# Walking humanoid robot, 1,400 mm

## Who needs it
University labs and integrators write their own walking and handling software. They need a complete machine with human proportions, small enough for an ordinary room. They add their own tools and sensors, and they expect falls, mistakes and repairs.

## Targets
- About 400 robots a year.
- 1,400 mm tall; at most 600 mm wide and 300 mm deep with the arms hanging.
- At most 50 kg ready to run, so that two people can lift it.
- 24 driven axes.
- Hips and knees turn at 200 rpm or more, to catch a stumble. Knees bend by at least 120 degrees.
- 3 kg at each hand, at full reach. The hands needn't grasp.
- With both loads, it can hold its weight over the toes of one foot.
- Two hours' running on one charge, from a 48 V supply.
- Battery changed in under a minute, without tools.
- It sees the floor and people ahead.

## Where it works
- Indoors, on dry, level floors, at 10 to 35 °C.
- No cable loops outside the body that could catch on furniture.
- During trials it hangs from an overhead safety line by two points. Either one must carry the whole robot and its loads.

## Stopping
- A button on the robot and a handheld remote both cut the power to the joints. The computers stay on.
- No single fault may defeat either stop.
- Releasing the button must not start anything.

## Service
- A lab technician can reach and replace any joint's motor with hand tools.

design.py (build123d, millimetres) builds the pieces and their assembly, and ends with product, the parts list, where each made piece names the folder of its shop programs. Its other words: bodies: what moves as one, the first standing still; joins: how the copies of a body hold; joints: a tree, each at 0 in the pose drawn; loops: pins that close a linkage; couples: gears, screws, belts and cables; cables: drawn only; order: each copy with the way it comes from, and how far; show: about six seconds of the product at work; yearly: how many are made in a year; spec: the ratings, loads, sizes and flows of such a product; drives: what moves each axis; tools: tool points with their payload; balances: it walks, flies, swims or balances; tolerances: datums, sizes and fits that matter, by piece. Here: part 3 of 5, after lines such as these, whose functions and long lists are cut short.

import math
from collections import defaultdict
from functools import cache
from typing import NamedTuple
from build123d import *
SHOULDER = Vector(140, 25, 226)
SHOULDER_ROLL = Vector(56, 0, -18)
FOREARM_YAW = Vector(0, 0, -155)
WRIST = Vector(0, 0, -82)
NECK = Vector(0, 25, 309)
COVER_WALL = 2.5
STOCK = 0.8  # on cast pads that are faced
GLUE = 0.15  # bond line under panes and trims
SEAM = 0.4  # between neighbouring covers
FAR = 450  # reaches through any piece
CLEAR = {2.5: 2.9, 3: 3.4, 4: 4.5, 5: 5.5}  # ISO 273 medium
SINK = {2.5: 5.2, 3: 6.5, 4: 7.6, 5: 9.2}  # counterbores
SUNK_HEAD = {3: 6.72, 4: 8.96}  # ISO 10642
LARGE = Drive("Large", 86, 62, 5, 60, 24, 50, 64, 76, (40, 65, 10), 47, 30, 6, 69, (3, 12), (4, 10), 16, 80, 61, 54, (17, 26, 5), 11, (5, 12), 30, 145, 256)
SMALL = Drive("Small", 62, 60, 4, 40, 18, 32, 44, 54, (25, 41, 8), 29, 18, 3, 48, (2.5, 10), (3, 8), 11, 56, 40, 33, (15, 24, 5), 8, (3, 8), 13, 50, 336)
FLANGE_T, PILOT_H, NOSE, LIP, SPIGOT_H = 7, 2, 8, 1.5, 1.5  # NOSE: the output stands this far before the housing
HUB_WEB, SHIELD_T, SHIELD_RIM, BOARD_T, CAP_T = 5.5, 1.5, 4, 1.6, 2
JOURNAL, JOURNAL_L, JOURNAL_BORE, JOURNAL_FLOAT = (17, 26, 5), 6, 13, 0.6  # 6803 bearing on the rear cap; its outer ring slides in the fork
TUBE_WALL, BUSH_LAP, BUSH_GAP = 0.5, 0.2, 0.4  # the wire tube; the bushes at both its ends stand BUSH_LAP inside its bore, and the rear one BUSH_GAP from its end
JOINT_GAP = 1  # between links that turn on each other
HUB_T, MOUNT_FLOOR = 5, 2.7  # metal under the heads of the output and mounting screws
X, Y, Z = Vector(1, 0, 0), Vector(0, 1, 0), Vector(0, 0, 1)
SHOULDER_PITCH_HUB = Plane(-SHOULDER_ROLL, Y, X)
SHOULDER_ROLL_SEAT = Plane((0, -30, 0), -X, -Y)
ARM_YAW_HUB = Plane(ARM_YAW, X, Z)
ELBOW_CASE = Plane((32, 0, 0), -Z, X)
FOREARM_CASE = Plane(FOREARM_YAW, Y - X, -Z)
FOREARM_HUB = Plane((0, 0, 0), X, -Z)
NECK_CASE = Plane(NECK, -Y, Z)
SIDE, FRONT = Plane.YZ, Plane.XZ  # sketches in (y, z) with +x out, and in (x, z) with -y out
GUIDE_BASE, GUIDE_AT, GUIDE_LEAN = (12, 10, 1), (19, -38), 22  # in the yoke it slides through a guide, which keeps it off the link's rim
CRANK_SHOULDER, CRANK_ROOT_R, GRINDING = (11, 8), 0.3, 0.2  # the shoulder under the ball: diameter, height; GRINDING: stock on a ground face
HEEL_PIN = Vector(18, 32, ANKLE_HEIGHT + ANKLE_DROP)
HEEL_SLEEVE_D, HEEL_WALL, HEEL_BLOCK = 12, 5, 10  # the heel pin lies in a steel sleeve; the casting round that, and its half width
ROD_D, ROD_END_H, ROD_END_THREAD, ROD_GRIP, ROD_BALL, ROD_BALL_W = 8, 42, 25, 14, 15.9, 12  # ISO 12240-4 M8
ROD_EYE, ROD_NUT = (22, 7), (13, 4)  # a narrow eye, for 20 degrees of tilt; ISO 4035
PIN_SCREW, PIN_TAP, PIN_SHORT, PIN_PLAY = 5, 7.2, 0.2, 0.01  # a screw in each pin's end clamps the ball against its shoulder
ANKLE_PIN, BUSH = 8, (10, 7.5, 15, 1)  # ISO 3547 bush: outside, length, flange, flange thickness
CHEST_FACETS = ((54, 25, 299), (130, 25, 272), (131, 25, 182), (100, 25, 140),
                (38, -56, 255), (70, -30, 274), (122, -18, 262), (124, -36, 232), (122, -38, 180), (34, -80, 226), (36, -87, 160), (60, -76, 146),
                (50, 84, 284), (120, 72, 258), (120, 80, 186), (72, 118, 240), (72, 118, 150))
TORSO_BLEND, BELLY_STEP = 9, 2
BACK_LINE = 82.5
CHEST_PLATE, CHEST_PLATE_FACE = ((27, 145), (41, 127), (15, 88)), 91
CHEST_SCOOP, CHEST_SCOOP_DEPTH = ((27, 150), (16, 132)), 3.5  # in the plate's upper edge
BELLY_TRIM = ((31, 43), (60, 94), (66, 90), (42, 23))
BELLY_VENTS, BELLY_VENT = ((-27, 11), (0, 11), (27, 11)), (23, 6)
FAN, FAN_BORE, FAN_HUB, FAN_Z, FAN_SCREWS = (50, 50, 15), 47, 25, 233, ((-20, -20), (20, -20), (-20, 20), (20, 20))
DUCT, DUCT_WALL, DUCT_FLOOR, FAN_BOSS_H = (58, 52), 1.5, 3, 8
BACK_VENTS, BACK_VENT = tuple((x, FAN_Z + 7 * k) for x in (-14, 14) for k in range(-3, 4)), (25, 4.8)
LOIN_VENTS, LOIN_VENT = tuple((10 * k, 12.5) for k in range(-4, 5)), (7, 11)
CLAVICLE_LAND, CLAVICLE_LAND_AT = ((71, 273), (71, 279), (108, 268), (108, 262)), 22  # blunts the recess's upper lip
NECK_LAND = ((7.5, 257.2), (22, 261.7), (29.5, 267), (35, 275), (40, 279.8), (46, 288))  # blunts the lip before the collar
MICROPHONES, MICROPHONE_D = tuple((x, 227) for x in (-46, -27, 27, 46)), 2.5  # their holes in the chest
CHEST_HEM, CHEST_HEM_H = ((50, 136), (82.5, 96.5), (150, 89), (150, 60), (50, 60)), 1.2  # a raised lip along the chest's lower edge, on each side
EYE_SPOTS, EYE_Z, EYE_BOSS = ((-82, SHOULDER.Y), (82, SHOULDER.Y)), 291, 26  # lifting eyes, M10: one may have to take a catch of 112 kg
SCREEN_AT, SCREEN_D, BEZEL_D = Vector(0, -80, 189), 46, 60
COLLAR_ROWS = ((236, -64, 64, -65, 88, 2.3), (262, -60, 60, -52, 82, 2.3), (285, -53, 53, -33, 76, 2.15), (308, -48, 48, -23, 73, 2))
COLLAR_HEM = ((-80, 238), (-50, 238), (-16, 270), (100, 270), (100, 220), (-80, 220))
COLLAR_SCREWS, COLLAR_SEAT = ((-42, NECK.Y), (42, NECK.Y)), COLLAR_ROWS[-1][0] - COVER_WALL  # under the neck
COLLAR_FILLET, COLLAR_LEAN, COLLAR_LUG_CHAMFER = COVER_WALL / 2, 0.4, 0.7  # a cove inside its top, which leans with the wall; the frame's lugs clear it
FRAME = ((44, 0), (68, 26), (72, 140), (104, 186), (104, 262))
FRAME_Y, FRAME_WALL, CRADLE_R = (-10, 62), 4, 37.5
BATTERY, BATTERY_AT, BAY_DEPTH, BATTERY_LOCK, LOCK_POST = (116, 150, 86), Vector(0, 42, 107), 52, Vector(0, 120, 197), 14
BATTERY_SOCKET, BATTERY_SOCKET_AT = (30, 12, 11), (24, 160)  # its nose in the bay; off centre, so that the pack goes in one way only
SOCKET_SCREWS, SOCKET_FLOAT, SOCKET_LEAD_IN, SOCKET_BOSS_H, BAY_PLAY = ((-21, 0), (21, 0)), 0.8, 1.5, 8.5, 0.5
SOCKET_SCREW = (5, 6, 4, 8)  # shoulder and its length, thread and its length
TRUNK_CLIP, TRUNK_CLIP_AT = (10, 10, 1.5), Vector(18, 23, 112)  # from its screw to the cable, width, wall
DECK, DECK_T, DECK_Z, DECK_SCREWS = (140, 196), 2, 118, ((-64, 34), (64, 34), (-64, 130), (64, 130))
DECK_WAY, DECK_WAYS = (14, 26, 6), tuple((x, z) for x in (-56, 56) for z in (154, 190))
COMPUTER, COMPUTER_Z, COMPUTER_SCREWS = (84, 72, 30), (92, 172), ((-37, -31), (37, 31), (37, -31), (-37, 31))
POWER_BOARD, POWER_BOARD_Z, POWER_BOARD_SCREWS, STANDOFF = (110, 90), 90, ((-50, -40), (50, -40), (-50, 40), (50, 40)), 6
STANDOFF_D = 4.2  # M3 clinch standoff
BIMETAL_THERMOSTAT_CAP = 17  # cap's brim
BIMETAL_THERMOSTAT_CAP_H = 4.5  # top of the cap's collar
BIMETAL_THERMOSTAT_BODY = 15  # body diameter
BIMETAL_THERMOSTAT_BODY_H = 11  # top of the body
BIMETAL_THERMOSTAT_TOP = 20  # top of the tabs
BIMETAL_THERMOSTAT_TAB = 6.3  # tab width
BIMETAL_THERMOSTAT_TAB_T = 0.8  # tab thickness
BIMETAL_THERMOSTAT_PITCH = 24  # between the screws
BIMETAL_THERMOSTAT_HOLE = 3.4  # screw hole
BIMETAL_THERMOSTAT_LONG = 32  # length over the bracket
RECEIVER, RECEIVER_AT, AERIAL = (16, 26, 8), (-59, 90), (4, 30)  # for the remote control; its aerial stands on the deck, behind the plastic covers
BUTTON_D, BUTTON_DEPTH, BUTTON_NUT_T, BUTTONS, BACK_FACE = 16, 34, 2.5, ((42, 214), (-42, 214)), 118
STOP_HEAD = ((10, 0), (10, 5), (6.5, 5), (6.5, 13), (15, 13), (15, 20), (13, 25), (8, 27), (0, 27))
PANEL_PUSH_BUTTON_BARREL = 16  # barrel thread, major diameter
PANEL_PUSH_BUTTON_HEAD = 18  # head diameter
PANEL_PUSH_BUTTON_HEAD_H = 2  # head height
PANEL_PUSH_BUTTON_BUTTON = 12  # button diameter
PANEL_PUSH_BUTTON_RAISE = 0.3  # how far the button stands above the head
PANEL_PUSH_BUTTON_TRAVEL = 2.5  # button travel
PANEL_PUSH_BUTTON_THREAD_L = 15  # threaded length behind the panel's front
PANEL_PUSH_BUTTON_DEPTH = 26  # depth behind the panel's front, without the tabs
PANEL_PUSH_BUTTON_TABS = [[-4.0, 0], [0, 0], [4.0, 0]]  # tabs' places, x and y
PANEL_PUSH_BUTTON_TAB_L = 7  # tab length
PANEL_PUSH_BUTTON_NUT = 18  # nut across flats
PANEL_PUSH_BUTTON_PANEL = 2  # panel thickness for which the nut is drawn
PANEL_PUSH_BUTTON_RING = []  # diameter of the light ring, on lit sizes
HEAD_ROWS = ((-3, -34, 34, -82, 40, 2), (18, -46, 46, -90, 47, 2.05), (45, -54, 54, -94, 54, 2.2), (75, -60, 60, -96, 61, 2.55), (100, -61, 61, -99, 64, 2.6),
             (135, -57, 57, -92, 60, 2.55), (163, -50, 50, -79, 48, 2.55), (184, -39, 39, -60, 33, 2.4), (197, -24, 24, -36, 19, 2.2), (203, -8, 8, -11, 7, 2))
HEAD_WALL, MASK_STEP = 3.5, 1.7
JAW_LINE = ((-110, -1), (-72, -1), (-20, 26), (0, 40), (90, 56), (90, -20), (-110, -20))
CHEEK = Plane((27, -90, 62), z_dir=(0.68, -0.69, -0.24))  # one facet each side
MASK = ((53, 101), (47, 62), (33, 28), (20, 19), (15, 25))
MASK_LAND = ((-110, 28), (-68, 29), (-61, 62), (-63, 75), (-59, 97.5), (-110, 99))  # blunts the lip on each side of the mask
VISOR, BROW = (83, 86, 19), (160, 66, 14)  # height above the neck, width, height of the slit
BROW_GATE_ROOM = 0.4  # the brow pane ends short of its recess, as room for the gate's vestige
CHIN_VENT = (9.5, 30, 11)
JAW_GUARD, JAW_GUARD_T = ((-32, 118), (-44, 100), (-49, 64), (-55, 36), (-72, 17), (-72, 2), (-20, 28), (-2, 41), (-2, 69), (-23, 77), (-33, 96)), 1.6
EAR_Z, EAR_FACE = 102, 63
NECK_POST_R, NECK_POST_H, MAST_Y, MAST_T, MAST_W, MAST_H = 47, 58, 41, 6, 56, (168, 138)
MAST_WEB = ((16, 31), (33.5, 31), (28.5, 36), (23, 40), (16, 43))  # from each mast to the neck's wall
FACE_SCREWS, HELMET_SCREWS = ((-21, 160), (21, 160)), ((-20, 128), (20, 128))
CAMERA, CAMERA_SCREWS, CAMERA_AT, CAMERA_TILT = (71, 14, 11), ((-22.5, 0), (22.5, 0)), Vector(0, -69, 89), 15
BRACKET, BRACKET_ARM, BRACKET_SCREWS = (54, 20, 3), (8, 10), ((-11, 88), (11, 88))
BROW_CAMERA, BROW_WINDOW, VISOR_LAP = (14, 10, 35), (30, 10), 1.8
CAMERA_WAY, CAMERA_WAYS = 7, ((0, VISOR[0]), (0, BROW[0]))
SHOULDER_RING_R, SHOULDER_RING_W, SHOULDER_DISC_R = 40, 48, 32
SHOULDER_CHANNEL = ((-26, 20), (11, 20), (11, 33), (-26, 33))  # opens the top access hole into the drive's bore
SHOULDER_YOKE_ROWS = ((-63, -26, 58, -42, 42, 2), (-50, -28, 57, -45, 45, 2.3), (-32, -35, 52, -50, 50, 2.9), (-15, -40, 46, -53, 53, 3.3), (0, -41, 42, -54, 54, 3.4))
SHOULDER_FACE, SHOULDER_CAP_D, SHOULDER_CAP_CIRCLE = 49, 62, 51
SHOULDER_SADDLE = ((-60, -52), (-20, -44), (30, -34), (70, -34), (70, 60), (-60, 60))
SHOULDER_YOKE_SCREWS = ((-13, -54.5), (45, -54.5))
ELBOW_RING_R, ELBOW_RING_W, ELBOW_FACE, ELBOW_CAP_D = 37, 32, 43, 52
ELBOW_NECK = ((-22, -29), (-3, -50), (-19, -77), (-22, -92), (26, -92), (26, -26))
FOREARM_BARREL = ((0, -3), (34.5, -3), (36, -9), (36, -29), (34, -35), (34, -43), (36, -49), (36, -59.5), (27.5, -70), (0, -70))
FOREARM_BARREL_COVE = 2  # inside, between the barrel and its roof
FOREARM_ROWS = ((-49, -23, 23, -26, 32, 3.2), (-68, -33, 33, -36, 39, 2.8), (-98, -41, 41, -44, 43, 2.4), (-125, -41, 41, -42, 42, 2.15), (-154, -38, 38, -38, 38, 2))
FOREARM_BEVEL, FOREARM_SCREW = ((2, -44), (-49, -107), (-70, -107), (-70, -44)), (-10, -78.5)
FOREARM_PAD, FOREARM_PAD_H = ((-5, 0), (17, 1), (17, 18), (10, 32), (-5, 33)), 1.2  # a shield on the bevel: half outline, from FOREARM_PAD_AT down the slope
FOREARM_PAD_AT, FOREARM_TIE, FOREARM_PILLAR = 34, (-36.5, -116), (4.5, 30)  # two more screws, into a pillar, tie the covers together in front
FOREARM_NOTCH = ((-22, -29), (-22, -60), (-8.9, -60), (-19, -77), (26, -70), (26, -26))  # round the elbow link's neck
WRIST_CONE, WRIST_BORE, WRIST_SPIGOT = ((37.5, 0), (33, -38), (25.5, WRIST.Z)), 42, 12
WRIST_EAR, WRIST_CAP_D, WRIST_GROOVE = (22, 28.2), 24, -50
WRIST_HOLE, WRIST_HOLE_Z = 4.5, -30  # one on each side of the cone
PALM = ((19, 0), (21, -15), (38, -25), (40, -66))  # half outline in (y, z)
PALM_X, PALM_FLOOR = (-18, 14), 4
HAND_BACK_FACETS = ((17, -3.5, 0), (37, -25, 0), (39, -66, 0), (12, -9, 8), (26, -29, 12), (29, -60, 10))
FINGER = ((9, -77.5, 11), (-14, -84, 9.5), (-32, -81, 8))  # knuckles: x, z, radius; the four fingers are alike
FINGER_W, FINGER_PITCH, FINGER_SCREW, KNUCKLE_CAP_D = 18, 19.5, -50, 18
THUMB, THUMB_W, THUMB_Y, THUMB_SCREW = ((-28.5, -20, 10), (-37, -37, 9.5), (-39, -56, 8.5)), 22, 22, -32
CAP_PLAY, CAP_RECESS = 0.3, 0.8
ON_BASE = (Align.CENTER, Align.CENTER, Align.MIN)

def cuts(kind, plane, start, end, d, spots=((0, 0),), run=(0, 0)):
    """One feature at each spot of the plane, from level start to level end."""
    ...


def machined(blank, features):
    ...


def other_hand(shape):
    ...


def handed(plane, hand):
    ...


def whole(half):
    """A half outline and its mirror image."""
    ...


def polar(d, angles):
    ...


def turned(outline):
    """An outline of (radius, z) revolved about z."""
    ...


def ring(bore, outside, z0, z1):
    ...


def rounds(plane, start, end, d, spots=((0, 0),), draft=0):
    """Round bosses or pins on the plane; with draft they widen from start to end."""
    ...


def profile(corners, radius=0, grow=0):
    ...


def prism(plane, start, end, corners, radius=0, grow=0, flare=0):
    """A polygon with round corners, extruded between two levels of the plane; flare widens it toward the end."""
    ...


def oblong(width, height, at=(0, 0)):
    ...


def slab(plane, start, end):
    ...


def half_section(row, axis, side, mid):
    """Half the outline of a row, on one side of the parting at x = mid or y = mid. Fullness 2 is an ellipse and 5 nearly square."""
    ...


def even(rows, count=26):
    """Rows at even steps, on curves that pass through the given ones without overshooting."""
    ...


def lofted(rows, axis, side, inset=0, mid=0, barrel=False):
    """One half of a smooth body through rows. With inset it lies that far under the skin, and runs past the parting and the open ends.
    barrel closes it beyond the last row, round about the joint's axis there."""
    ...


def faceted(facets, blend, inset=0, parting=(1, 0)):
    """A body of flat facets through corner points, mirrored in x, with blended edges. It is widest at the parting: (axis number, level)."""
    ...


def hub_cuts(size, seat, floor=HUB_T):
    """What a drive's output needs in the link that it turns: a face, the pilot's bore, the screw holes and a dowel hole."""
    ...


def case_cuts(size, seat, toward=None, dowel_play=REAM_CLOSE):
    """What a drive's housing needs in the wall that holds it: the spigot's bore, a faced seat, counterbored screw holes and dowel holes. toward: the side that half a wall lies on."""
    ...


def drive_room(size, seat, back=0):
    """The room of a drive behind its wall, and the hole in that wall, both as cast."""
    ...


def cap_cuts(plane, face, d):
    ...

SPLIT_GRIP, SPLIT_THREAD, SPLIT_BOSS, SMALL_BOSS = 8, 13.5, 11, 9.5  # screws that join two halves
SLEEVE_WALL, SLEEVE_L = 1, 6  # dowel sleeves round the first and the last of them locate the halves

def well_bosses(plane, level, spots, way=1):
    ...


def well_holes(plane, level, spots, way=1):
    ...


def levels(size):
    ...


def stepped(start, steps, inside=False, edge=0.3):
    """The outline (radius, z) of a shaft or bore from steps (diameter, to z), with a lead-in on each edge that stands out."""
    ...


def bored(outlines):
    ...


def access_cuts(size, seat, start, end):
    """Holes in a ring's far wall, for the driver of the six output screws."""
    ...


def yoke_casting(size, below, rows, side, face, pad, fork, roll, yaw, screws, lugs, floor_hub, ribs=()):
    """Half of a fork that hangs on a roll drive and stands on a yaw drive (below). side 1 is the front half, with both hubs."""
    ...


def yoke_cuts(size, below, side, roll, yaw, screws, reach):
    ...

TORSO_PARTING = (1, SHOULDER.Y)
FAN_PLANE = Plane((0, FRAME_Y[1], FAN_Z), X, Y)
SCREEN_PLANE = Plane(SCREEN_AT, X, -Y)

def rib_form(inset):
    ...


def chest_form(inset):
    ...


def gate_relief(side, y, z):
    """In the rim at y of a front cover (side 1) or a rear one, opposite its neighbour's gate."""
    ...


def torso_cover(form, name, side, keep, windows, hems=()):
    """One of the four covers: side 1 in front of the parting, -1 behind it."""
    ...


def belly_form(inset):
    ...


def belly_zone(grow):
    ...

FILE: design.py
def loin_zone(grow):
    return prism(SIDE, -FAR, FAR, ((0, BACK_LINE - 3 + grow), (150, BACK_LINE + 6 + grow), (150, -20), (0, -20)))


def limb_openings(side):
    return [lofted(COLLAR_ROWS, "y", -side, -1.5 * SEAM, NECK.Y + side), *rounds(SIDE, 116, 150, 2 * CRADLE_R + 2, [(SHOULDER.Y, SHOULDER.Z)]),
            *rounds(SIDE, -116, -150, 2 * CRADLE_R + 2, [(SHOULDER.Y, SHOULDER.Z)]), *rounds(Plane.XY, EYE_Z - 20, EYE_Z + 10, EYE_BOSS + 1, EYE_SPOTS)]


def waist_opening(side):
    """Round the foot of the frame and, in front, its hub."""
    foot = prism(FRONT, side * SEAM - FRAME_Y[side < 0], -side - SHOULDER.Y, whole(((FRAME[0][0] - 7, -8), FRAME[1])), 0, 2 * SEAM, flare=2.3)
    return [foot] + [prism(Plane.XY, -5, 8, whole(((LARGE.flange / 2 + 4, -LARGE.flange / 2 - 4), (LARGE.flange / 2 + 6, 24))), 20)] * (side > 0)


def vents(spots, sizes, start, end):
    return [prism(FRONT, start, end, oblong(*sizes, spot), min(sizes) / 2 - 0.6, -0.4, flare=0.8) for spot in spots]


def battery_window():
    return prism(FRONT, -90, -130, oblong(*BATTERY[:2], (0, BATTERY_AT.Z)), 6, 0.6, flare=0.8)


def make_chest():
    keep, front = slab(FRONT, -FAR, FAR) - belly_zone(SEAM), SEAM / 2 - SHOULDER.Y
    skin = rib_form(-CHEST_HEM_H) - rib_form(COVER_WALL / 2)
    hems = [skin & prism(FRONT, front, 100, [(hand * x, z) for x, z in CHEST_HEM], 3, 1, flare=-2) for hand in (1, -1)]
    holes = limb_openings(1) + rounds(SCREEN_PLANE, 1, -6, SCREEN_D + 6.6) + rounds(FRONT, 66, 84, MICROPHONE_D, MICROPHONES, 0.5)
    with BuildPart() as chest:
        add(torso_cover(chest_form, "chest", 1, keep, holes, hems))
        for level, rise in ((5, 0.4), (62, -0.6)):
            with BuildSketch(FRONT.offset(level)):
                with BuildLine():
                    lip = Spline([(x, z + rise) for x, z in whole(NECK_LAND[::-1])])
                    Line(lip @ 1, lip @ 0)
                make_face()
        loft(ruled=True, mode=Mode.SUBTRACT)
        add([prism(FRONT, CLAVICLE_LAND_AT, 30, [(hand * x, z) for x, z in CLAVICLE_LAND], flare=0.4) for hand in (1, -1)], mode=Mode.SUBTRACT)
    return chest.part


def make_belly():
    return torso_cover(belly_form, "belly", 1, belly_zone(0), vents(BELLY_VENTS, BELLY_VENT, 35, 85) + waist_opening(1))


def make_back():
    holes = rounds(FRONT, -100, -130, BUTTON_D + 0.2, BUTTONS) + rounds(FRONT, -100, -130, LOCK_POST + 1, [(0, BATTERY_LOCK.Z)])
    return torso_cover(chest_form, "back", -1, slab(FRONT, -FAR, FAR) - loin_zone(SEAM), limb_openings(-1) + [battery_window()] + holes + vents(BACK_VENTS, BACK_VENT, -86, -125))


def make_loin():
    return torso_cover(belly_form, "loin", -1, loin_zone(0), [battery_window(), *waist_opening(-1), *vents(LOIN_VENTS, LOIN_VENT, -68, -120)])


def make_fan_duct():
    """From the fan to the grille in the back cover."""
    foot, outline = FAN_PLANE.offset(FAN[2]), oblong(*DUCT)
    with BuildPart() as duct:
        add(prism(foot, 0, BACK_FACE, outline, 4))
        add([prism(foot, DUCT_FLOOR, FAR, outline, 4 - DUCT_WALL, -DUCT_WALL), *rounds(foot, 0, DUCT_FLOOR, FAN_BORE), *rounds(foot, 0, DUCT_FLOOR, CLEAR[4], FAN_SCREWS)], mode=Mode.SUBTRACT)
        add(faceted(CHEST_FACETS, TORSO_BLEND, COVER_WALL + SEAM, TORSO_PARTING), mode=Mode.INTERSECT)
    return duct.part

def make_chest_plate():
    outline, wall, floor = whole(CHEST_PLATE), 2.2, CHEST_PLATE_FACE - CHEST_SCOOP_DEPTH
    with BuildPart() as room:
        add(prism(FRONT, 75, CHEST_PLATE_FACE - 5, outline, 2, -wall, flare=-0.4))
        add(prism(FRONT, CHEST_PLATE_FACE - 5, CHEST_PLATE_FACE - wall, outline, 2, -wall - 0.4, flare=-4.4))
        add(prism(FRONT, floor - wall, CHEST_PLATE_FACE, whole(CHEST_SCOOP), 3, 1, flare=5), mode=Mode.SUBTRACT)
    with BuildPart() as plate:
        add(prism(FRONT, 76, CHEST_PLATE_FACE - 4, outline, 4, flare=-0.4))
        add(prism(FRONT, CHEST_PLATE_FACE - 4, CHEST_PLATE_FACE, outline, 4, -0.4, flare=-6))
        add([room.part, prism(FRONT, floor, CHEST_PLATE_FACE + 1, whole(CHEST_SCOOP), 2, flare=4)], mode=Mode.SUBTRACT)
        add(belly_form(-GLUE), mode=Mode.SUBTRACT)
    return plate.part


def make_belly_trim():
    with BuildPart() as trim:
        add(prism(FRONT, 50, 100, whole(BELLY_TRIM), 2, 0.5, flare=-1))
        add(belly_form(-GLUE - COVER_WALL), mode=Mode.INTERSECT)
        add(belly_form(-GLUE), mode=Mode.SUBTRACT)
    return trim.part


def make_bezel():
    return turned(((SCREEN_D / 2 - 2, 0), (BEZEL_D / 2, 0), (BEZEL_D / 2, 2.8), (BEZEL_D / 2 - 2, 3.8), (SCREEN_D / 2 - 2, 1.2)))


def make_collar():
    top = COLLAR_ROWS[-1][0]
    wall = [row for row in even([narrowed(row, row[0], COVER_WALL) for row in COLLAR_ROWS], 31) if row[0] < COLLAR_SEAT - COLLAR_FILLET]
    foot = wall[-1][0]
    cove = [narrowed(wall[-1], foot + (COLLAR_SEAT - foot) * s, COLLAR_FILLET * (1 - c) + COLLAR_LEAN * s) for c, s in polar(2, range(0, 91, 15))]
    with BuildPart() as room:
        add([sleeve(wall), sleeve(cove)])
    with BuildPart() as collar:
        add(sleeve(even(COLLAR_ROWS)))
        add(room.part, mode=Mode.SUBTRACT)
        add([prism(SIDE, -80, 80, COLLAR_HEM), *rounds(NECK_CASE, 0, -6, 2 * CRADLE_R + 2 * SEAM, draft=1)], mode=Mode.SUBTRACT)
        countersunk = turned(((0, 0), (SUNK_HEAD[3] / 2, 0), (CLEAR[3] / 2, (CLEAR[3] - SUNK_HEAD[3]) / 2), (CLEAR[3] / 2, -COVER_WALL), (0, -COVER_WALL)))
        add([Pos(x, y, top) * countersunk for x, y in COLLAR_SCREWS], mode=Mode.SUBTRACT)
    return collar.part


def narrowed(row, z, inset):
    _, x0, x1, y0, y1, n = row
    return z, x0 + inset, x1 - inset, y0 + 1.2 * inset, y1 - inset, n


def sleeve(rows):
    """A whole body through rows, round about the neck."""
    return Solid.make_loft([Wire([half_section(row, "y", side, NECK.Y).edges().filter_by(GeomType.BSPLINE)[0] for side in (1, -1)]) for row in rows])


# ================================================================ head
def neck_post_casting():
    with BuildPart() as post:
        add(turned(((SMALL.pilot / 2 - 1, 0), (NECK_POST_R, 0), (NECK_POST_R, NECK_POST_H), (NECK_POST_R - 2.5, NECK_POST_H), (NECK_POST_R - 2.5, 3), (SMALL.pilot / 2 - 1, 3))))
        add(ring(SMALL.pilot - 2, SMALL.flange + 7, -STOCK, HUB_T))
        for side, height in zip((1, -1), MAST_H):  # masts for the camera, the face and the helmet
            add(prism(FRONT, side * (MAST_Y - MAST_T - 4), side * (MAST_Y - 4), oblong(MAST_W, height - 1, (0, (height + 1) / 2)), 1))
            add([prism(Plane.XY, 1, NECK_POST_H, [(hand * x, side * y) for x, y in MAST_WEB]) for hand in (1, -1)])
    return post.part


MAST_FACE = MAST_Y - 4
CAMERA_PLANE = Plane(CAMERA_AT, X, (-Y).rotate(Axis.X, CAMERA_TILT))


def neck_post_cuts():
    inner = MAST_FACE - MAST_T - 1.2
    return (hub_cuts(SMALL, Plane.XY) + cuts("tap", FRONT, MAST_FACE, inner, 3, FACE_SCREWS) + cuts("tap", FRONT, -MAST_FACE, -inner, 3, HELMET_SCREWS)
            + cuts("drill", FRONT, MAST_FACE, inner, CLEAR[3], BRACKET_SCREWS) + cuts("drill", FRONT, -MAST_FACE, -inner, 7, BRACKET_SCREWS)
            + cuts("drill", FRONT, MAST_FACE, inner, CAMERA_WAY, CAMERA_WAYS))


def make_neck_post():
    return machined(neck_post_casting(), neck_post_cuts())


def make_camera_bracket():
    width, height, thick = BRACKET
    with BuildPart() as bracket:
        add([prism(FRONT, MAST_FACE, 10 - CAMERA_AT.Y, oblong(*BRACKET_ARM, spot), 1.5) for spot in BRACKET_SCREWS])
        add(slab(CAMERA_PLANE, -1, 30), mode=Mode.SUBTRACT)
        add(prism(CAMERA_PLANE, -thick, 0, oblong(width, height), 3))
        add(rounds(CAMERA_PLANE, -thick, 0, CLEAR[3], CAMERA_SCREWS) + rounds(CAMERA_PLANE, -thick, 0, CAMERA_WAY + 3), mode=Mode.SUBTRACT)
        add(rounds(FRONT, MAST_FACE, MAST_FACE + 9, 2.35, BRACKET_SCREWS), mode=Mode.SUBTRACT)
    return bracket.part


@cache
def head_form(side, inset):
    """side 1 is the face."""
    with BuildPart() as form:
        add(lofted(tuple((z - inset * max(z - 163, 0) / 40, *rest) for z, *rest in HEAD_ROWS), "y", -side, inset))
        if side > 0:
            add([slab(handed(CHEEK, hand), -inset, 60) for hand in (1, -1)], mode=Mode.SUBTRACT)
    return form.part


def ears(side, inset):
    drafted = prism(FRONT, -side * 0.1, side * 40, oblong(2 * (EAR_FACE - inset), FAR), flare=-0.45)
    return [boss & drafted for hand in (1, -1) for boss in rounds(SIDE, hand * (EAR_FACE + 1 - inset), hand * 44, ELBOW_CAP_D + 3 - 2 * inset, [(0, EAR_Z)], 14)]


def head_shell(side, screws):
    with BuildPart() as room:
        add(head_form(side, HEAD_WALL))
        add(ears(side, HEAD_WALL))
        add(well_bosses(FRONT, side * MAST_FACE, screws, side), mode=Mode.SUBTRACT)
    with BuildPart() as shell:
        add(head_form(side, 0))
        add(ears(side, 0))
        add(slab(FRONT, side * SEAM / 2, -side * FAR), mode=Mode.SUBTRACT)
        add(room.part, mode=Mode.SUBTRACT)
        add([prism(SIDE, -80, 80, JAW_LINE), *well_holes(FRONT, side * MAST_FACE, screws, side), gate_relief(side, 0, EAR_Z)], mode=Mode.SUBTRACT)
    return shell.part


def slit(sizes, grow=0):
    z, width, height = sizes
    return prism(FRONT, 50, 110, oblong(width, height, (0, z)), height / 2 + grow - 1.2, grow - 0.6, flare=1)


def make_face_shell():
    with BuildPart() as face:
        add(head_shell(1, FACE_SCREWS))
        for zone in (prism(FRONT, 20, 110, whole(MASK), 3, -1, flare=1.6) + prism(SIDE, -EAR_FACE, EAR_FACE, MASK_LAND), slit(BROW, 0.3)):  # the mask and the brow pane lie a step deeper
            add(zone - head_form(1, MASK_STEP), mode=Mode.SUBTRACT)
        add([slit(VISOR, -VISOR_LAP), slit((BROW[0], *BROW_WINDOW)), slit(CHIN_VENT)], mode=Mode.SUBTRACT)
    return face.part


def make_helmet():
    return head_shell(-1, HELMET_SCREWS)


def make_jaw_guard(side):
    with BuildPart() as guard:
        add(head_form(1, -GLUE - JAW_GUARD_T))
        add(prism(SIDE, side * 10, side * 70, JAW_GUARD, 2, flare=-0.6), mode=Mode.INTERSECT)
        add(head_form(1, -GLUE), mode=Mode.SUBTRACT)
    return guard.part


def make_pane(sizes):
    z, width, height = sizes
    width -= 2 * BROW_GATE_ROOM * (sizes == BROW)
    with BuildPart() as pane:
        add(prism(FRONT, 50, 110, oblong(width, height, (0, z)), height / 2 - 1.2, 0.1, flare=-1))
        add(head_form(1, -0.8), mode=Mode.INTERSECT)
        add(head_form(1, MASK_STEP - GLUE), mode=Mode.SUBTRACT)
    return pane.part


# ================================================================ shoulder
def shoulder_link_casting():
    half, reach, rise = SHOULDER_RING_W / 2, SHOULDER_ROLL.X, -SHOULDER_ROLL.Z
    with BuildPart() as link:
        with BuildSketch(FRONT):
            Circle(SHOULDER_RING_R)
            add(profile(((1 - reach, rise - 25), (-26, -29), (0, 0), (0, SHOULDER_RING_R - 0.5), (1 - reach, rise + 25))))
        extrude(amount=half, both=True)
        add(rounds(SHOULDER_ROLL_SEAT, -JOINT_GAP, -NOSE, SMALL.d + 5))
        add(rounds(SHOULDER_PITCH_HUB, -STOCK, HUB_T, 2 * SHOULDER_DISC_R + 6))
        add(rounds(SHOULDER_PITCH_HUB, reach, reach + 22, SMALL_BOSS, polar(SMALL.output_circle, [90])))  # round the top access hole
        add(drive_room(SMALL, SHOULDER_ROLL_SEAT), mode=Mode.SUBTRACT)
        add(prism(FRONT, half - 5, -FAR, ((HUB_T - reach, rise - 21), (-20, rise - 34), (-10, rise + 6), (-30, rise + 20.2), (HUB_T - reach, rise + 21)), 1), mode=Mode.SUBTRACT)
        add(prism(FRONT, SMALL_BOSS / 2, -FAR, SHOULDER_CHANNEL, 1.5), mode=Mode.SUBTRACT)
    return link.part


def shoulder_link_cuts():
    return (cuts("mill", SHOULDER_PITCH_HUB, -STOCK - 0.2, 0, 2 * SHOULDER_DISC_R + 8) + hub_cuts(SMALL, SHOULDER_PITCH_HUB)[1:] + case_cuts(SMALL, SHOULDER_ROLL_SEAT)
            + access_cuts(SMALL, SHOULDER_PITCH_HUB, SHOULDER_ROLL.X + SHOULDER_RING_R, 26))


@cache
def make_left_shoulder_link():
    return machined(shoulder_link_casting(), shoulder_link_cuts())


def make_right_shoulder_link():
    return other_hand(make_left_shoulder_link())


SHOULDER_CAP_SPOTS = polar(SHOULDER_CAP_CIRCLE, range(45, 360, 90))


def shoulder_yoke_casting(side):
    gap = SHOULDER_RING_W / 2 + JOINT_GAP
    pad = rounds(FRONT, side * (SHOULDER_FACE - 14), side * (SHOULDER_FACE + CAP_RECESS), SHOULDER_CAP_D + 3)
    fork = [prism(FRONT, -gap, gap, SHOULDER_SADDLE, 6)]
    return yoke_casting(SMALL, SMALL, SHOULDER_YOKE_ROWS, side, SHOULDER_FACE, pad, fork, SHOULDER_ROLL_SEAT, ARM_YAW_HUB, SHOULDER_YOKE_SCREWS, SHOULDER_CAP_SPOTS, SMALL.flange + 7)


def shoulder_yoke_cuts(side):
    return (yoke_cuts(SMALL, SMALL, side, SHOULDER_ROLL_SEAT, ARM_YAW_HUB, SHOULDER_YOKE_SCREWS, 44) + cap_cuts(FRONT, side * SHOULDER_FACE, SHOULDER_CAP_D)
            + cuts("tap", FRONT, side * SHOULDER_FACE, side * (SHOULDER_FACE - 7), 3, SHOULDER_CAP_SPOTS))


@cache
def make_left_shoulder_yoke(side):
    return machined(shoulder_yoke_casting(side), shoulder_yoke_cuts(side))


def make_right_shoulder_yoke(side):
    return other_hand(make_left_shoulder_yoke(side))


# ================================================================ forearm and hand
def elbow_link_casting():
    half = ELBOW_RING_W / 2
    barrel_bore, wall_hole = drive_room(SMALL, FOREARM_CASE)
    with BuildPart() as room:
        add(barrel_bore)
        chamfer(room.edges().sort_by(Axis.Z)[-1], FOREARM_BARREL_COVE)
    with BuildPart() as link:
        with BuildSketch(SIDE):
            Circle(ELBOW_RING_R)
            add(profile(ELBOW_NECK))
        extrude(amount=half, both=True)
        chamfer(link.edges().group_by(Axis.X)[0] + link.edges().group_by(Axis.X)[-1], 1.5)
        add(ELBOW_CASE * turned(((0, -JOINT_GAP), (SMALL.d / 2 + 0.6, -JOINT_GAP), (SMALL.d / 2 + 2.9, -NOSE + 1), (SMALL.d / 2 + 2.9, -20), (0, -20))))
        add(rounds(FOREARM_CASE, -JOINT_GAP, -NOSE, SMALL.d + 7) + rounds(FOREARM_CASE, -NOSE, -NOSE - STOCK, SMALL.d - 1))  # a wall and half a barrel for the forearm's drive
        add(FOREARM_CASE * turned(FOREARM_BARREL) & slab(SIDE, 0, FAR))
        add([*drive_room(SMALL, ELBOW_CASE), room.part, wall_hole], mode=Mode.SUBTRACT)
        add(prism(Plane(FOREARM_YAW, Y, Z), -1, NOSE + 2, whole(((22.3, -1), (22.3, 8), (40, 8), (40, 40)))), mode=Mode.SUBTRACT)  # the drive's way in
        add(prism(SIDE, 10, -FAR, ((-11, -96), (-11, -87), (-3, -84), (3, -56), (7, -54), (7, -25), (15, -25), (15, -54), (21, -56), (21, -96)), 1), mode=Mode.SUBTRACT)  # cable way
        add(prism(SIDE, 1, -FAR, oblong(12, 10, (23, -91.5))), mode=Mode.SUBTRACT)  # room for the drive's second plug
    return link.part


def elbow_link_cuts():
    half = ELBOW_RING_W / 2
    return case_cuts(SMALL, ELBOW_CASE) + case_cuts(SMALL, FOREARM_CASE, X) + [cut for side in (1, -1) for cut in cuts("tap", SIDE, side * half, side * (half - 8), 3, [FOREARM_SCREW])]


@cache
def make_left_elbow_link():
    return machined(elbow_link_casting(), elbow_link_cuts())


def make_right_elbow_link():
    return other_hand(make_left_elbow_link())


def make_forearm_cover(side):
    wells = (SIDE, side * ELBOW_RING_W / 2, [FOREARM_SCREW], side), (SIDE, side * FOREARM_PILLAR[1] / 2, [FOREARM_TIE], side)
    top, foot = (Vector(0, *corner) for corner in FOREARM_BEVEL[:2])
    down = (foot - top).normalized()
    bevel = Plane(top + down * FOREARM_PAD_AT, -X, down.cross(X))
    with BuildPart() as room:
        add(lofted(FOREARM_ROWS, "x", side, COVER_WALL))
        add([prism(SIDE, -side, side * 60, FOREARM_BEVEL, 0, COVER_WALL, flare=1), *(boss for well in wells for boss in well_bosses(*well))], mode=Mode.SUBTRACT)
    with BuildPart() as cover:
        add(lofted(FOREARM_ROWS, "x", side))
        add(prism(SIDE, -side, side * 60, whole(((60, FOREARM_ROWS[0][0] - 0.1), (60, FOREARM_ROWS[-1][0] + 0.1))), flare=-0.7), mode=Mode.INTERSECT)  # draft on both ends
        add(prism(SIDE, -side, side * 60, FOREARM_BEVEL, flare=1), mode=Mode.SUBTRACT)
        add(prism(bevel, -1, 3, [(-side * u, v) for u, v in FOREARM_PAD], 3) & slab(SIDE, 0, side * FAR))
        add(prism(SIDE, -side, side * 60, FOREARM_BEVEL, 0, -FOREARM_PAD_H, flare=1), mode=Mode.SUBTRACT)
        add(room.part, mode=Mode.SUBTRACT)
        add([prism(SIDE, side * (ELBOW_RING_W / 2 + 0.3), -side, FOREARM_NOTCH, 0, 0.3, flare=0.3) & slab(Plane.XY, -73, 0), *(hole for well in wells for hole in well_holes(*well))], mode=Mode.SUBTRACT)
        add(rounds(SIDE, side * FOREARM_PILLAR[1] / 2, 0, FOREARM_PILLAR[0] + 0.3, [FOREARM_TIE], 1), mode=Mode.SUBTRACT)
    return cover.part


WRIST_SCREWS = ((0, WRIST.Z + WRIST_SPIGOT / 2),)


def wrist_casting():
    (top, _), middle, (mouth, end) = WRIST_CONE
    bore = WRIST_BORE / 2
    with BuildPart() as wrist:
        with BuildSketch(Plane.XZ):
            with BuildLine():  # a tube that carries the hand, inside a cone for the look
                ThreePointArc((top, 0), middle, (mouth, end))
                Polyline((mouth, end), (bore, end), (bore, -HUB_T), (SMALL.pilot / 2 - 1, -HUB_T), (SMALL.pilot / 2 - 1, STOCK), (bore + 2.5, STOCK), (bore + 2.5, WRIST_GROOVE),
                         (28.5, WRIST_GROOVE), (middle[0] - 2.5, middle[1]), (top - 2.5, 0), (top, 0))
            make_face()
        revolve(axis=Axis.Z)
        add([prism(FRONT, side * WRIST_EAR[0], side * WRIST_EAR[1], oblong(WRIST_CAP_D + 1, 65, (0, end + 20)), WRIST_CAP_D / 2) & slab(Plane.XY, WRIST_GROOVE - 1, end - 11) for side in (1, -1)])
    return wrist.part


def wrist_cuts():
    top, mouth = WRIST_CONE[0][0], WRIST_CONE[-1][0]
    features = hub_cuts(SMALL, FOREARM_HUB)
    for plane in (SIDE, FRONT):
        for side in (1, -1):
            features += cuts("sink", plane, side * (mouth + 3), side * (mouth - 2), SINK[3], WRIST_SCREWS) + cuts("drill", plane, side * (mouth - 2), side * (WRIST_BORE / 2 - 0.5), CLEAR[3], WRIST_SCREWS)
    return features + [cut for side in (1, -1) for cut in cuts("drill", SIDE, side * (top - 3), side * (top - 7), WRIST_HOLE, [(0, WRIST_HOLE_Z)])]


def make_wrist():
    return machined(wrist_casting(), wrist_cuts())


FINGER_SPOTS = tuple(((k - 1.5) * FINGER_PITCH, FINGER_SCREW) for k in range(4))
THUMB_SPOTS = ((-THUMB_Y, THUMB_SCREW), (THUMB_Y, THUMB_SCREW))  # one palm serves both hands


def palm_casting():
    with BuildPart() as palm:
        add(prism(SIDE, *PALM_X, whole(PALM), 5))
        chamfer(palm.edges().group_by(Axis.X)[0], 2)
        add(rounds(Plane.XY, -3, WRIST_SPIGOT, WRIST_BORE - 0.5))
        add(prism(SIDE, PALM_X[0] + PALM_FLOOR, 40, whole(PALM), 3, -3), mode=Mode.SUBTRACT)
        add([prism(SIDE, -30, 30, oblong(9, 20, (y, 12)), 1) for y in (-9.5, 9.5)], mode=Mode.SUBTRACT)  # cored spigot
    return palm.part


def palm_cuts():
    edge = WRIST_BORE / 2 - 0.25
    return (cuts("drill", SIDE, PALM_X[0], PALM_X[0] + PALM_FLOOR + 0.3, CLEAR[3], FINGER_SPOTS + THUMB_SPOTS)
            + [cut for plane in (SIDE, FRONT) for side in (1, -1) for cut in cuts("tap", plane, side * edge, side * (edge - 8), 3, [(0, WRIST_SPIGOT / 2)])])


def make_palm():
    return machined(palm_casting(), palm_cuts())


def make_hand_back():
    with BuildPart() as back:
        add(faceted(HAND_BACK_FACETS, 5, 0, (2, 0)))
        add([faceted(HAND_BACK_FACETS, 5, 2, (2, 0)), slab(Plane.XY, 0, -FAR)], mode=Mode.SUBTRACT)
    return back.part


def digit_casting(knuckles, width, screw):
    """A finger that is cast curled, with a tang that lies on the palm."""
    with BuildPart() as digit:
        for (x0, z0, r0), (x1, z1, r1) in zip(knuckles, knuckles[1:]):
            across = Vector(z0 - z1, x1 - x0).normalized()
            a, b = Vector(x0, z0), Vector(x1, z1)
            add(prism(FRONT, 0.8 - width / 2, width / 2 - 0.8, (a + across * (r0 - 1), b + across * (r1 - 1), b - across * (r1 - 1), a - across * (r0 - 1))))
        for x, z, r in knuckles:
            add(Plane((x, 0, z), X, Y) * turned(((0, -width / 2), (r - 2, -width / 2), (r, 2 - width / 2), (r, width / 2 - 2), (r - 2, width / 2), (0, width / 2))))
        add(prism(FRONT, 2 - width / 2, width / 2 - 2, oblong(10.4, 35, (PALM_X[0] - 5.2, screw + math.copysign(11, knuckles[0][1] - screw))), 2) & slab(Plane.XY, knuckles[0][1] if screw < knuckles[0][1] else 0, -FAR))
    return digit.part


def digit_cuts(screw):
    return cuts("tap", SIDE, PALM_X[0], PALM_X[0] - 7.5, 3, [(0, screw)])


def make_finger():
    return machined(digit_casting(FINGER, FINGER_W, FINGER_SCREW), digit_cuts(FINGER_SCREW))


def make_thumb():
    return machined(digit_casting(THUMB, THUMB_W, THUMB_SCREW), digit_cuts(THUMB_SCREW))


# ================================================================ bought parts
HEADS = {"ISO4762": {2.5: (4.5, 2.5, 2), 3: (5.5, 3, 2.5), 4: (7, 4, 3), 5: (8.5, 5, 4)}, "ISO7380": {2.5: (4.7, 1.4, 1.5), 3: (5.7, 1.65, 2), 4: (7.6, 2.2, 2.5), 5: (9.5, 2.75, 3)},
         "TAPPING": {2.9: (5.5, 2.4, 2)}}


def make_screw(standard, d, length):
    across, high, key = HEADS[standard][d]
    crown = ((across / 2, 0.9 * high), (0.45 * across, high)) if standard == "ISO4762" else ((across / 2, 0.15 * high), (0.42 * across, 0.55 * high), (0.24 * across, high))
    with BuildPart() as screw:
        add(turned(((0, -length), (d / 2, -length), (d / 2, 0), (across / 2, 0), *crown, (0, high))))
        with BuildSketch(Plane.XY.offset(high)):
            RegularPolygon(key / 2, 6, major_radius=False)
        extrude(amount=-0.55 * high, mode=Mode.SUBTRACT)
    return screw.part


def make_sunk_screw(d, length):
    with BuildPart() as screw:
        add(turned(((0, -length), (d / 2, -length), (d / 2, (d - SUNK_HEAD[d]) / 2), (SUNK_HEAD[d] / 2, 0), (0, 0))))
        with BuildSketch():
            RegularPolygon((d + 1) / 4, 6, major_radius=False)
        extrude(amount=-0.37 * d, mode=Mode.SUBTRACT)
    return screw.part


def make_dowel_sleeve(d):
    return bored((stepped(0, ((d + 2 * SLEEVE_WALL, SLEEVE_L),)), stepped(0, ((d + 0.3, SLEEVE_L),), inside=True, edge=0.1)))


def make_pin(d, length):
    return turned(((0, 0), *stepped(0, ((d, length),)), (0, length)))


HEEL_PIN_L, HEEL_SLEEVE_L = 2 * HEEL_PIN.X + ROD_BALL_W - PIN_SHORT, 2 * HEEL_PIN.X - ROD_BALL_W
HEEL_PIN_TAPS = ((0, PIN_TAP), (HEEL_PIN_L, HEEL_PIN_L - PIN_TAP))
PULL_THREAD, PULL_DOWEL_TAPS = 3, ((LARGE.dowel[1], LARGE.dowel[1] / 2),)  # the thread looks outward: the dowels are drawn by it before a pelvis or a thigh is opened


def make_tapped_pin(d, length, screw, taps):
    with BuildPart() as pin:
        add(make_pin(d, length))
        add([hole for start, end in taps for hole in rounds(Plane.XY, start, end, screw)], mode=Mode.SUBTRACT)
    return pin.part


def make_heel_sleeve():
    return bored((stepped(0, ((HEEL_SLEEVE_D, HEEL_SLEEVE_L),), edge=0.5), stepped(0, ((ROD_D + PIN_PLAY, HEEL_SLEEVE_L),), inside=True, edge=0.1)))


def make_hexagon(flats, height, bore):
    with BuildPart() as nut:
        with BuildSketch():
            RegularPolygon(flats / 2, 6, major_radius=False)
            Circle(bore / 2, mode=Mode.SUBTRACT)
        extrude(amount=height)
    return nut.part


def make_standoff():
    return ring(3, STANDOFF_D, 0, DECK_T + STANDOFF)


def make_bush():
    outside, length, flange, thick = BUSH[0] + 0.04, *BUSH[1:]  # as sold, over its H7 seat
    bore = ANKLE_PIN / 2 + 0.03  # 8.02 once it is pressed in
    return turned(((bore, thick - length), (outside / 2, thick - length), (outside / 2, 0), (flange / 2, 0), (flange / 2, thick), (bore, thick)))


def make_liner(hole, length):
    """A nylon sleeve that keeps a cable off the edges of a hole."""
    return bored((stepped(0, ((hole, length),)), stepped(0, ((hole - 1.6, length),), inside=True)))


def bush_throat(size):
    return size.tube / 2 - TUBE_WALL - BUSH_LAP


def make_flared_bush(size, floor=HUB_T):
    """Lies on a drive's pilot and covers the edge of its wire tube."""
    bore, outside = bush_throat(size), size.pilot / 2 - 0.1
    return turned(((bore, PILOT_H), (outside, PILOT_H), (outside, floor), (outside - 1.5, floor), (bore, PILOT_H + 0.3)))


def make_bell_bush(size, length, nose=0, grip=0):
    """Lines a 13 bore from its bell mouth on z = 0, and covers the edge of the wire tube behind it. nose: a thinner end, which reaches on to the tube.
    grip: the diameter of a cable that it holds fast."""
    bore, outside, tip = grip / 2 or bush_throat(size), (JOURNAL_BORE - 0.05) / 2, size.tube / 2 + 0.3
    mouth, bell = outside - 0.6, JOURNAL_L
    with BuildPart() as bush:
        with BuildSketch(Plane.XZ):
            with BuildLine():
                Polyline((mouth, 0), (outside, 0), (outside, length), *[(tip, length), (tip, length + nose)] * bool(nose), (bore, length + nose), (bore, bell))
                TangentArc((bore, bell), (mouth, 0), tangent=(0, -1))
            make_face()
        revolve(axis=Axis.Z)
    return bush.part


def make_rear_bush(size, grip=0):
    return make_bell_bush(size, JOURNAL_L + CAP_T, levels(size).cap + size.length - CAP_T - BUSH_GAP, grip)


def make_trunk_clip():
    (reach, width, wall), outside = TRUNK_CLIP, TRUNK + 2 * TRUNK_CLIP[2]
    with BuildPart() as clip:
        add(prism(Plane.XY, 0, wall, oblong(reach + 6, width, (1.5 - reach / 2, 0))))
        add(rounds(FRONT, -width / 2, width / 2, outside - 0.2, [(-reach, outside / 2)]))
        add(rounds(FRONT, -width, width, TRUNK, [(-reach, outside / 2)]) + rounds(Plane.XY, 0, wall, CLEAR[3]), mode=Mode.SUBTRACT)
    return clip.part


def make_cable_guide():
    (_, length, base), bore = GUIDE_BASE, LEG_BUS + 1
    with BuildPart() as guide:
        add([boxed(GUIDE_BASE, 1), *rounds(FRONT, -length / 4, length / 4, bore + 1.8, [(0, base + bore / 2)])])
        add(rounds(FRONT, -length, length, bore + 0.1, [(0, base + bore / 2)]), mode=Mode.SUBTRACT)
    return guide.part


def make_deck_grommet():
    way, radius = oblong(*DECK_WAY[:2]), DECK_WAY[2]
    with BuildPart() as grommet:
        add([prism(Plane.XY, start, end, way, radius + lip, lip) for start, end, lip in ((-1, 0, 2), (0, DECK_T, 0), (DECK_T, DECK_T + 1, 2))])
        add(prism(Plane.XY, -1, DECK_T + 1, way, radius - 1, -1), mode=Mode.SUBTRACT)
    return grommet.part


def make_rod_end_eye():
    with BuildPart() as eye:
        Cylinder(ROD_EYE[0] / 2, ROD_EYE[1], rotation=(90, 0, 0))
        chamfer(eye.edges().filter_by(GeomType.CIRCLE), 0.8)
        add(turned(((0, -ROD_END_H), (ROD_D / 2, -ROD_END_H), (ROD_D / 2, -ROD_EYE[0] / 2 - 2), (ROD_EYE[1] / 2 - 0.3, -ROD_BALL / 2 - 0.5), (0, -ROD_BALL / 2 - 0.5))))
        Sphere(ROD_BALL / 2 + 0.03, rotation=(90, 0, 0), mode=Mode.SUBTRACT)
    return eye.part


def make_rod_end_ball():
    with BuildPart() as ball:
        Sphere(ROD_BALL / 2)
        Cylinder(ROD_BALL, ROD_BALL_W, mode=Mode.INTERSECT)
        Hole((ROD_D + PIN_PLAY) / 2)
        chamfer(ball.edges().filter_by(GeomType.CIRCLE).group_by(SortBy.RADIUS)[0], CRANK_ROOT_R)
    return ball.part


def boxed(sizes, radius, holes=(), d=3, depth=6):
    """A bought unit that stands on z = 0, with its fixing holes."""
    with BuildPart() as unit:
        with BuildSketch():
            RectangleRounded(*sizes[:2], radius)
        extrude(amount=sizes[2])
        if holes:
            add(rounds(Plane.XY, 0, depth, d, holes), mode=Mode.SUBTRACT)
    return unit.part


def make_computer():
    with BuildPart() as computer:
        add(boxed(COMPUTER, 4, COMPUTER_SCREWS))
        with Locations((0, 0, COMPUTER[2])):
            with GridLocations(7, 0, 11, 1):
                Box(4, COMPUTER[1], 24, mode=Mode.SUBTRACT)  # fins
            Cylinder(21, 20, mode=Mode.SUBTRACT)
        add(rounds(Plane.XY, COMPUTER[2] - 13, COMPUTER[2] - 1, 38))  # fan
    return computer.part


def make_radio_receiver():
    d, length = AERIAL
    with BuildPart() as receiver:
        add(boxed(RECEIVER, 2))
        with Locations((0, 0, RECEIVER[2])):
            Cylinder(d / 2, length, align=ON_BASE)
    return receiver.part


def make_battery():
    face, mouth = BATTERY_AT.Y + BATTERY[2], oblong(*BATTERY_SOCKET[:2], BATTERY_SOCKET_AT)
    with BuildPart() as pack:
        add(prism(FRONT, -BATTERY_AT.Y, -face, oblong(*BATTERY[:2], (0, BATTERY_AT.Z)), 6))
        chamfer(pack.edges().group_by(Axis.Y)[-1], 3)
        add(prism(FRONT, -BATTERY_LOCK.Y, -BATTERY_LOCK.Y - 3, oblong(24, 34, (0, BATTERY_LOCK.Z - 8)), 6))  # lug for the lock
        add(rounds(FRONT, 0, -FAR, CLEAR[5] + 2 * BAY_PLAY, [(0, BATTERY_LOCK.Z)]), mode=Mode.SUBTRACT)
        add(prism(FRONT, 0, -BATTERY_AT.Y - BATTERY_SOCKET[2] - 1, mouth, 1, 0.1), mode=Mode.SUBTRACT)
        add(prism(FRONT, -BATTERY_AT.Y - 1, -BATTERY_AT.Y, mouth, 1, flare=1), mode=Mode.SUBTRACT)  # lead-in
        add(prism(FRONT, 9 - face, -FAR, oblong(70, 20, (0, 156)), 6), mode=Mode.SUBTRACT)  # grip
    return pack.part


def make_battery_socket():
    (width, height, nose), (shoulder, length, _, _) = BATTERY_SOCKET, SOCKET_SCREW
    with BuildPart() as socket:
        add(boxed((width, height, SOCKET_BOSS_H + nose), 2))
        chamfer(socket.edges().group_by(Axis.Z)[-1], SOCKET_LEAD_IN)
        add(prism(Plane.XY, 0, 0.2 - length, oblong(2 * SOCKET_SCREWS[1][0] + 12, height + 6), 2))
        add(rounds(Plane.XY, 0, -length, shoulder + 2 * SOCKET_FLOAT, SOCKET_SCREWS), mode=Mode.SUBTRACT)
    return socket.part


def make_shoulder_screw():
    shoulder, length, d, reach = SOCKET_SCREW
    with BuildPart() as screw:
        add(turned(((0, -reach), (d / 2, -reach), (d / 2, -1.5), (d / 2 - 0.5, -1.5), (d / 2 - 0.5, 0), (shoulder / 2, 0), (shoulder / 2, length), (4.5, length), (4.5, length + 4), (0, length + 4))))
        with BuildSketch(Plane.XY.offset(length + 4)):
            RegularPolygon(1.25, 6, major_radius=False)
        extrude(amount=-2.4, mode=Mode.SUBTRACT)
    return screw.part


def make_fan():
    """It blows along z."""
    height = FAN[2]
    with BuildPart() as fan:
        add(boxed(FAN, 4, FAN_SCREWS, CLEAR[4], height))
        add(ring(FAN_HUB, FAN_BORE, 0, height), mode=Mode.SUBTRACT)
        with Locations((0, 0, height - 1)), PolarLocations((FAN_HUB + FAN_BORE) / 4, 3):
            Box((FAN_BORE - FAN_HUB) / 2 + 1, 2.2, 2)  # struts
        with Locations((0, 0, height / 2 - 1)), PolarLocations((FAN_HUB + FAN_BORE) / 4 - 1.2, 7):
            Box((FAN_BORE - FAN_HUB) / 2, 11, 1, rotation=(40, 0, 0))  # blades
    return fan.part

def make_bimetal_thermostat_body():
    with BuildPart() as body:
        with Locations((0, 0, 0.6)):
            Cylinder(BIMETAL_THERMOSTAT_BODY / 2 - 0.5, BIMETAL_THERMOSTAT_BODY_H - 0.6, align=(Align.CENTER, Align.CENTER, Align.MIN))
        with Locations((0, 0, BIMETAL_THERMOSTAT_CAP_H)):
            Cylinder(BIMETAL_THERMOSTAT_BODY / 2, BIMETAL_THERMOSTAT_BODY_H - BIMETAL_THERMOSTAT_CAP_H, align=(Align.CENTER, Align.CENTER, Align.MIN))
        fillet(body.edges().group_by(Axis.Z)[-1], 0.4)
        with Locations((0, 0, BIMETAL_THERMOSTAT_BODY_H)):
            Box(1.6, BIMETAL_THERMOSTAT_BODY - 2, 3, align=(Align.CENTER, Align.CENTER, Align.CENTER))  # the rib between the tabs
    return body.part


def make_bimetal_thermostat_cap():
    with BuildPart() as cap:
        Cylinder(BIMETAL_THERMOSTAT_CAP / 2, 1.5, align=(Align.CENTER, Align.CENTER, Align.MIN))
        fillet(cap.edges().group_by(Axis.Z)[0], 0.5)
        Cylinder(BIMETAL_THERMOSTAT_BODY / 2 - 0.1, BIMETAL_THERMOSTAT_CAP_H, align=(Align.CENTER, Align.CENTER, Align.MIN))  # the collar, crimped on the body
        with Locations((0, 0, 0.6)):
            Cylinder(BIMETAL_THERMOSTAT_BODY / 2 - 0.5, BIMETAL_THERMOSTAT_CAP_H, align=(Align.CENTER, Align.CENTER, Align.MIN), mode=Mode.SUBTRACT)
    return cap.part


def make_bimetal_thermostat_bracket():
    a, b, c = BIMETAL_THERMOSTAT_CAP / 2 + 0.1, BIMETAL_THERMOSTAT_CAP / 2 + 0.3, BIMETAL_THERMOSTAT_LONG / 2
    with BuildPart() as bracket:
        with BuildSketch(Plane.XZ):  # seen from the side: the ring lies on the brim, the ears step down to the surface
            with BuildLine():
                Polyline((-c, 0.1), (-b, 0.1), (-a, 1.5), (a, 1.5), (b, 0.1), (c, 0.1), (c, 0.7), (b + 0.45, 0.7), (a + 0.45, 2.1), (-a - 0.45, 2.1), (-b - 0.45, 0.7), (-c, 0.7), close=True)
            make_face()
        extrude(amount=15, both=True)
        with BuildSketch():
            with BuildSketch(mode=Mode.PRIVATE) as rounds:
                Circle(BIMETAL_THERMOSTAT_CAP / 2 + 1.6)
                with Locations((-BIMETAL_THERMOSTAT_PITCH / 2, 0), (BIMETAL_THERMOSTAT_PITCH / 2, 0)):
                    Circle((BIMETAL_THERMOSTAT_LONG - BIMETAL_THERMOSTAT_PITCH) / 2)
            make_hull(rounds.sketch.edges())
            Circle(BIMETAL_THERMOSTAT_BODY / 2 + 0.1, mode=Mode.SUBTRACT)
            with Locations((-BIMETAL_THERMOSTAT_PITCH / 2, 0), (BIMETAL_THERMOSTAT_PITCH / 2, 0)):
                Circle(BIMETAL_THERMOSTAT_HOLE / 2, mode=Mode.SUBTRACT)
        extrude(amount=5, mode=Mode.INTERSECT)
    return bracket.part


def make_bimetal_thermostat_tabs():
    with BuildPart() as tabs:
        for s in (-1, 1):
            with Locations((s * 3.9, 0, BIMETAL_THERMOSTAT_BODY_H + BIMETAL_THERMOSTAT_TAB_T / 2)):
                Box(5, BIMETAL_THERMOSTAT_TAB, BIMETAL_THERMOSTAT_TAB_T)
            with Locations((s * 3.4, 0, BIMETAL_THERMOSTAT_BODY_H)):
                Cylinder(1.5, 1.5, align=(Align.CENTER, Align.CENTER, Align.MIN))  # rivet
            with Locations((s * (6.4 - BIMETAL_THERMOSTAT_TAB_T / 2), 0, BIMETAL_THERMOSTAT_BODY_H)):
                Box(BIMETAL_THERMOSTAT_TAB_T, BIMETAL_THERMOSTAT_TAB, BIMETAL_THERMOSTAT_TOP - BIMETAL_THERMOSTAT_BODY_H, align=(Align.CENTER, Align.CENTER, Align.MIN))
            with Locations(Location((s * 6, 0, BIMETAL_THERMOSTAT_TOP - 4), (0, 90, 0))):
                Cylinder(0.9, 3, mode=Mode.SUBTRACT)  # the receptacle snaps in this hole
        chamfer(tabs.edges().group_by(Axis.Z)[-1].filter_by(Axis.X), 1)
    return tabs.part


def make_thumb_screw():
    return turned(((0, -12), (2.5, -12), (2.5, 0), (10, 0), (10, 3.6), (9.6, 4), (0, 4)))  # DIN 653


def make_stop_button():
    return turned(((0, -BUTTON_DEPTH), (BUTTON_D / 2, -BUTTON_DEPTH), (BUTTON_D / 2, 0), *STOP_HEAD))


def make_panel_push_button_body():
    with BuildPart() as body:
        with Locations((0, 0, PANEL_PUSH_BUTTON_HEAD_H / 2)):
            Cylinder(PANEL_PUSH_BUTTON_HEAD / 2, PANEL_PUSH_BUTTON_HEAD_H)
        chamfer(body.edges().sort_by(Axis.Z)[-1], 0.8)
        with Locations((0, 0, -PANEL_PUSH_BUTTON_THREAD_L / 2)):
            Cylinder(PANEL_PUSH_BUTTON_BARREL / 2, PANEL_PUSH_BUTTON_THREAD_L)
        with Locations((0, 0, -PANEL_PUSH_BUTTON_DEPTH / 2)):
            Cylinder(PANEL_PUSH_BUTTON_BARREL / 2 - 1, PANEL_PUSH_BUTTON_DEPTH)  # plastic switch block
        with Locations(*[(x, y, -PANEL_PUSH_BUTTON_DEPTH - PANEL_PUSH_BUTTON_TAB_L / 2) for x, y in PANEL_PUSH_BUTTON_TABS]):
            Box(0.5, 2.2 if PANEL_PUSH_BUTTON_BARREL < 14 else 2.8, PANEL_PUSH_BUTTON_TAB_L)
        with Locations(*[Location((x, y, -PANEL_PUSH_BUTTON_DEPTH - PANEL_PUSH_BUTTON_TAB_L + 2), (0, 90, 0)) for x, y in PANEL_PUSH_BUTTON_TABS]):
            Cylinder(0.6, 1, mode=Mode.SUBTRACT)
        for ring in PANEL_PUSH_BUTTON_RING:  # light ring round the button
            with Locations((0, 0, PANEL_PUSH_BUTTON_HEAD_H)):
                Cylinder(ring / 2, 0.5, mode=Mode.SUBTRACT)
        with Locations((0, 0, PANEL_PUSH_BUTTON_HEAD_H - 2.6 - PANEL_PUSH_BUTTON_TRAVEL)):
            Cylinder(PANEL_PUSH_BUTTON_BUTTON / 2 + 0.1, 9, align=(Align.CENTER, Align.CENTER, Align.MIN), mode=Mode.SUBTRACT)
    return body.part


def make_panel_push_button_button():
    with BuildPart() as button:
        with Locations((0, 0, PANEL_PUSH_BUTTON_HEAD_H - 2.5)):
            Cylinder(PANEL_PUSH_BUTTON_BUTTON / 2, 2.5 + PANEL_PUSH_BUTTON_RAISE, align=(Align.CENTER, Align.CENTER, Align.MIN))
        fillet(button.edges().sort_by(Axis.Z)[-1], 0.25)
    return button.part


def make_panel_push_button_nut():
    with BuildPart() as nut:
        with BuildSketch(Plane.XY.offset(-PANEL_PUSH_BUTTON_PANEL)):
            RegularPolygon(PANEL_PUSH_BUTTON_NUT / 2, 6, major_radius=False)
            Circle(PANEL_PUSH_BUTTON_BARREL / 2 + 0.04, mode=Mode.SUBTRACT)
        extrude(amount=-3)
    return nut.part


def make_lifting_eye():
    with BuildPart() as eye:
        add(turned(((0, -17), (5, -17), (5, 0), (12.5, 0), (12.5, 3), (8, 8), (0, 8))))  # DIN 580 M10
        with Locations(FRONT * Pos(0, 23)):
            Torus(17.5, 5)
    return eye.part


def make_screen():
    return turned(((0, -7), (SCREEN_D / 2 + 3, -7), (SCREEN_D / 2 + 3, 0), (0, 0)))


# ================================================================ putting it together
PLACES, BODIES, PIECES, FRAMES = defaultdict(list), defaultdict(list), {}, {}
JOINS, JOINTS, LOOPS, COUPLES, DRIVES, CABLES = [], [], [], [], [], []
MOTORS, HOUSINGS, FLANGES = {}, {}, {}  # by joint: the drive's size, and the body and place of its housing and of its output; its housing; its output flange
SIDES = {"left": 1, "right": -1}
# Where no cable goes on, a plug closes the drive's second socket: which end, and whether it ends a limb's bus or is blank.
SPARE_SOCKETS = {"left lower crank": (-1, "End connector"), "right lower crank": (1, "End connector"), "left forearm yaw": (1, "End connector"), "right forearm yaw": (-1, "End connector"),
                 "waist": (1, "Blank connector"), "neck": (1, "Blank connector")}
SILVER, GRAPHITE, BLACK = "#c9ccd3 paint", "#383c46 paint", "#131417 plastic"
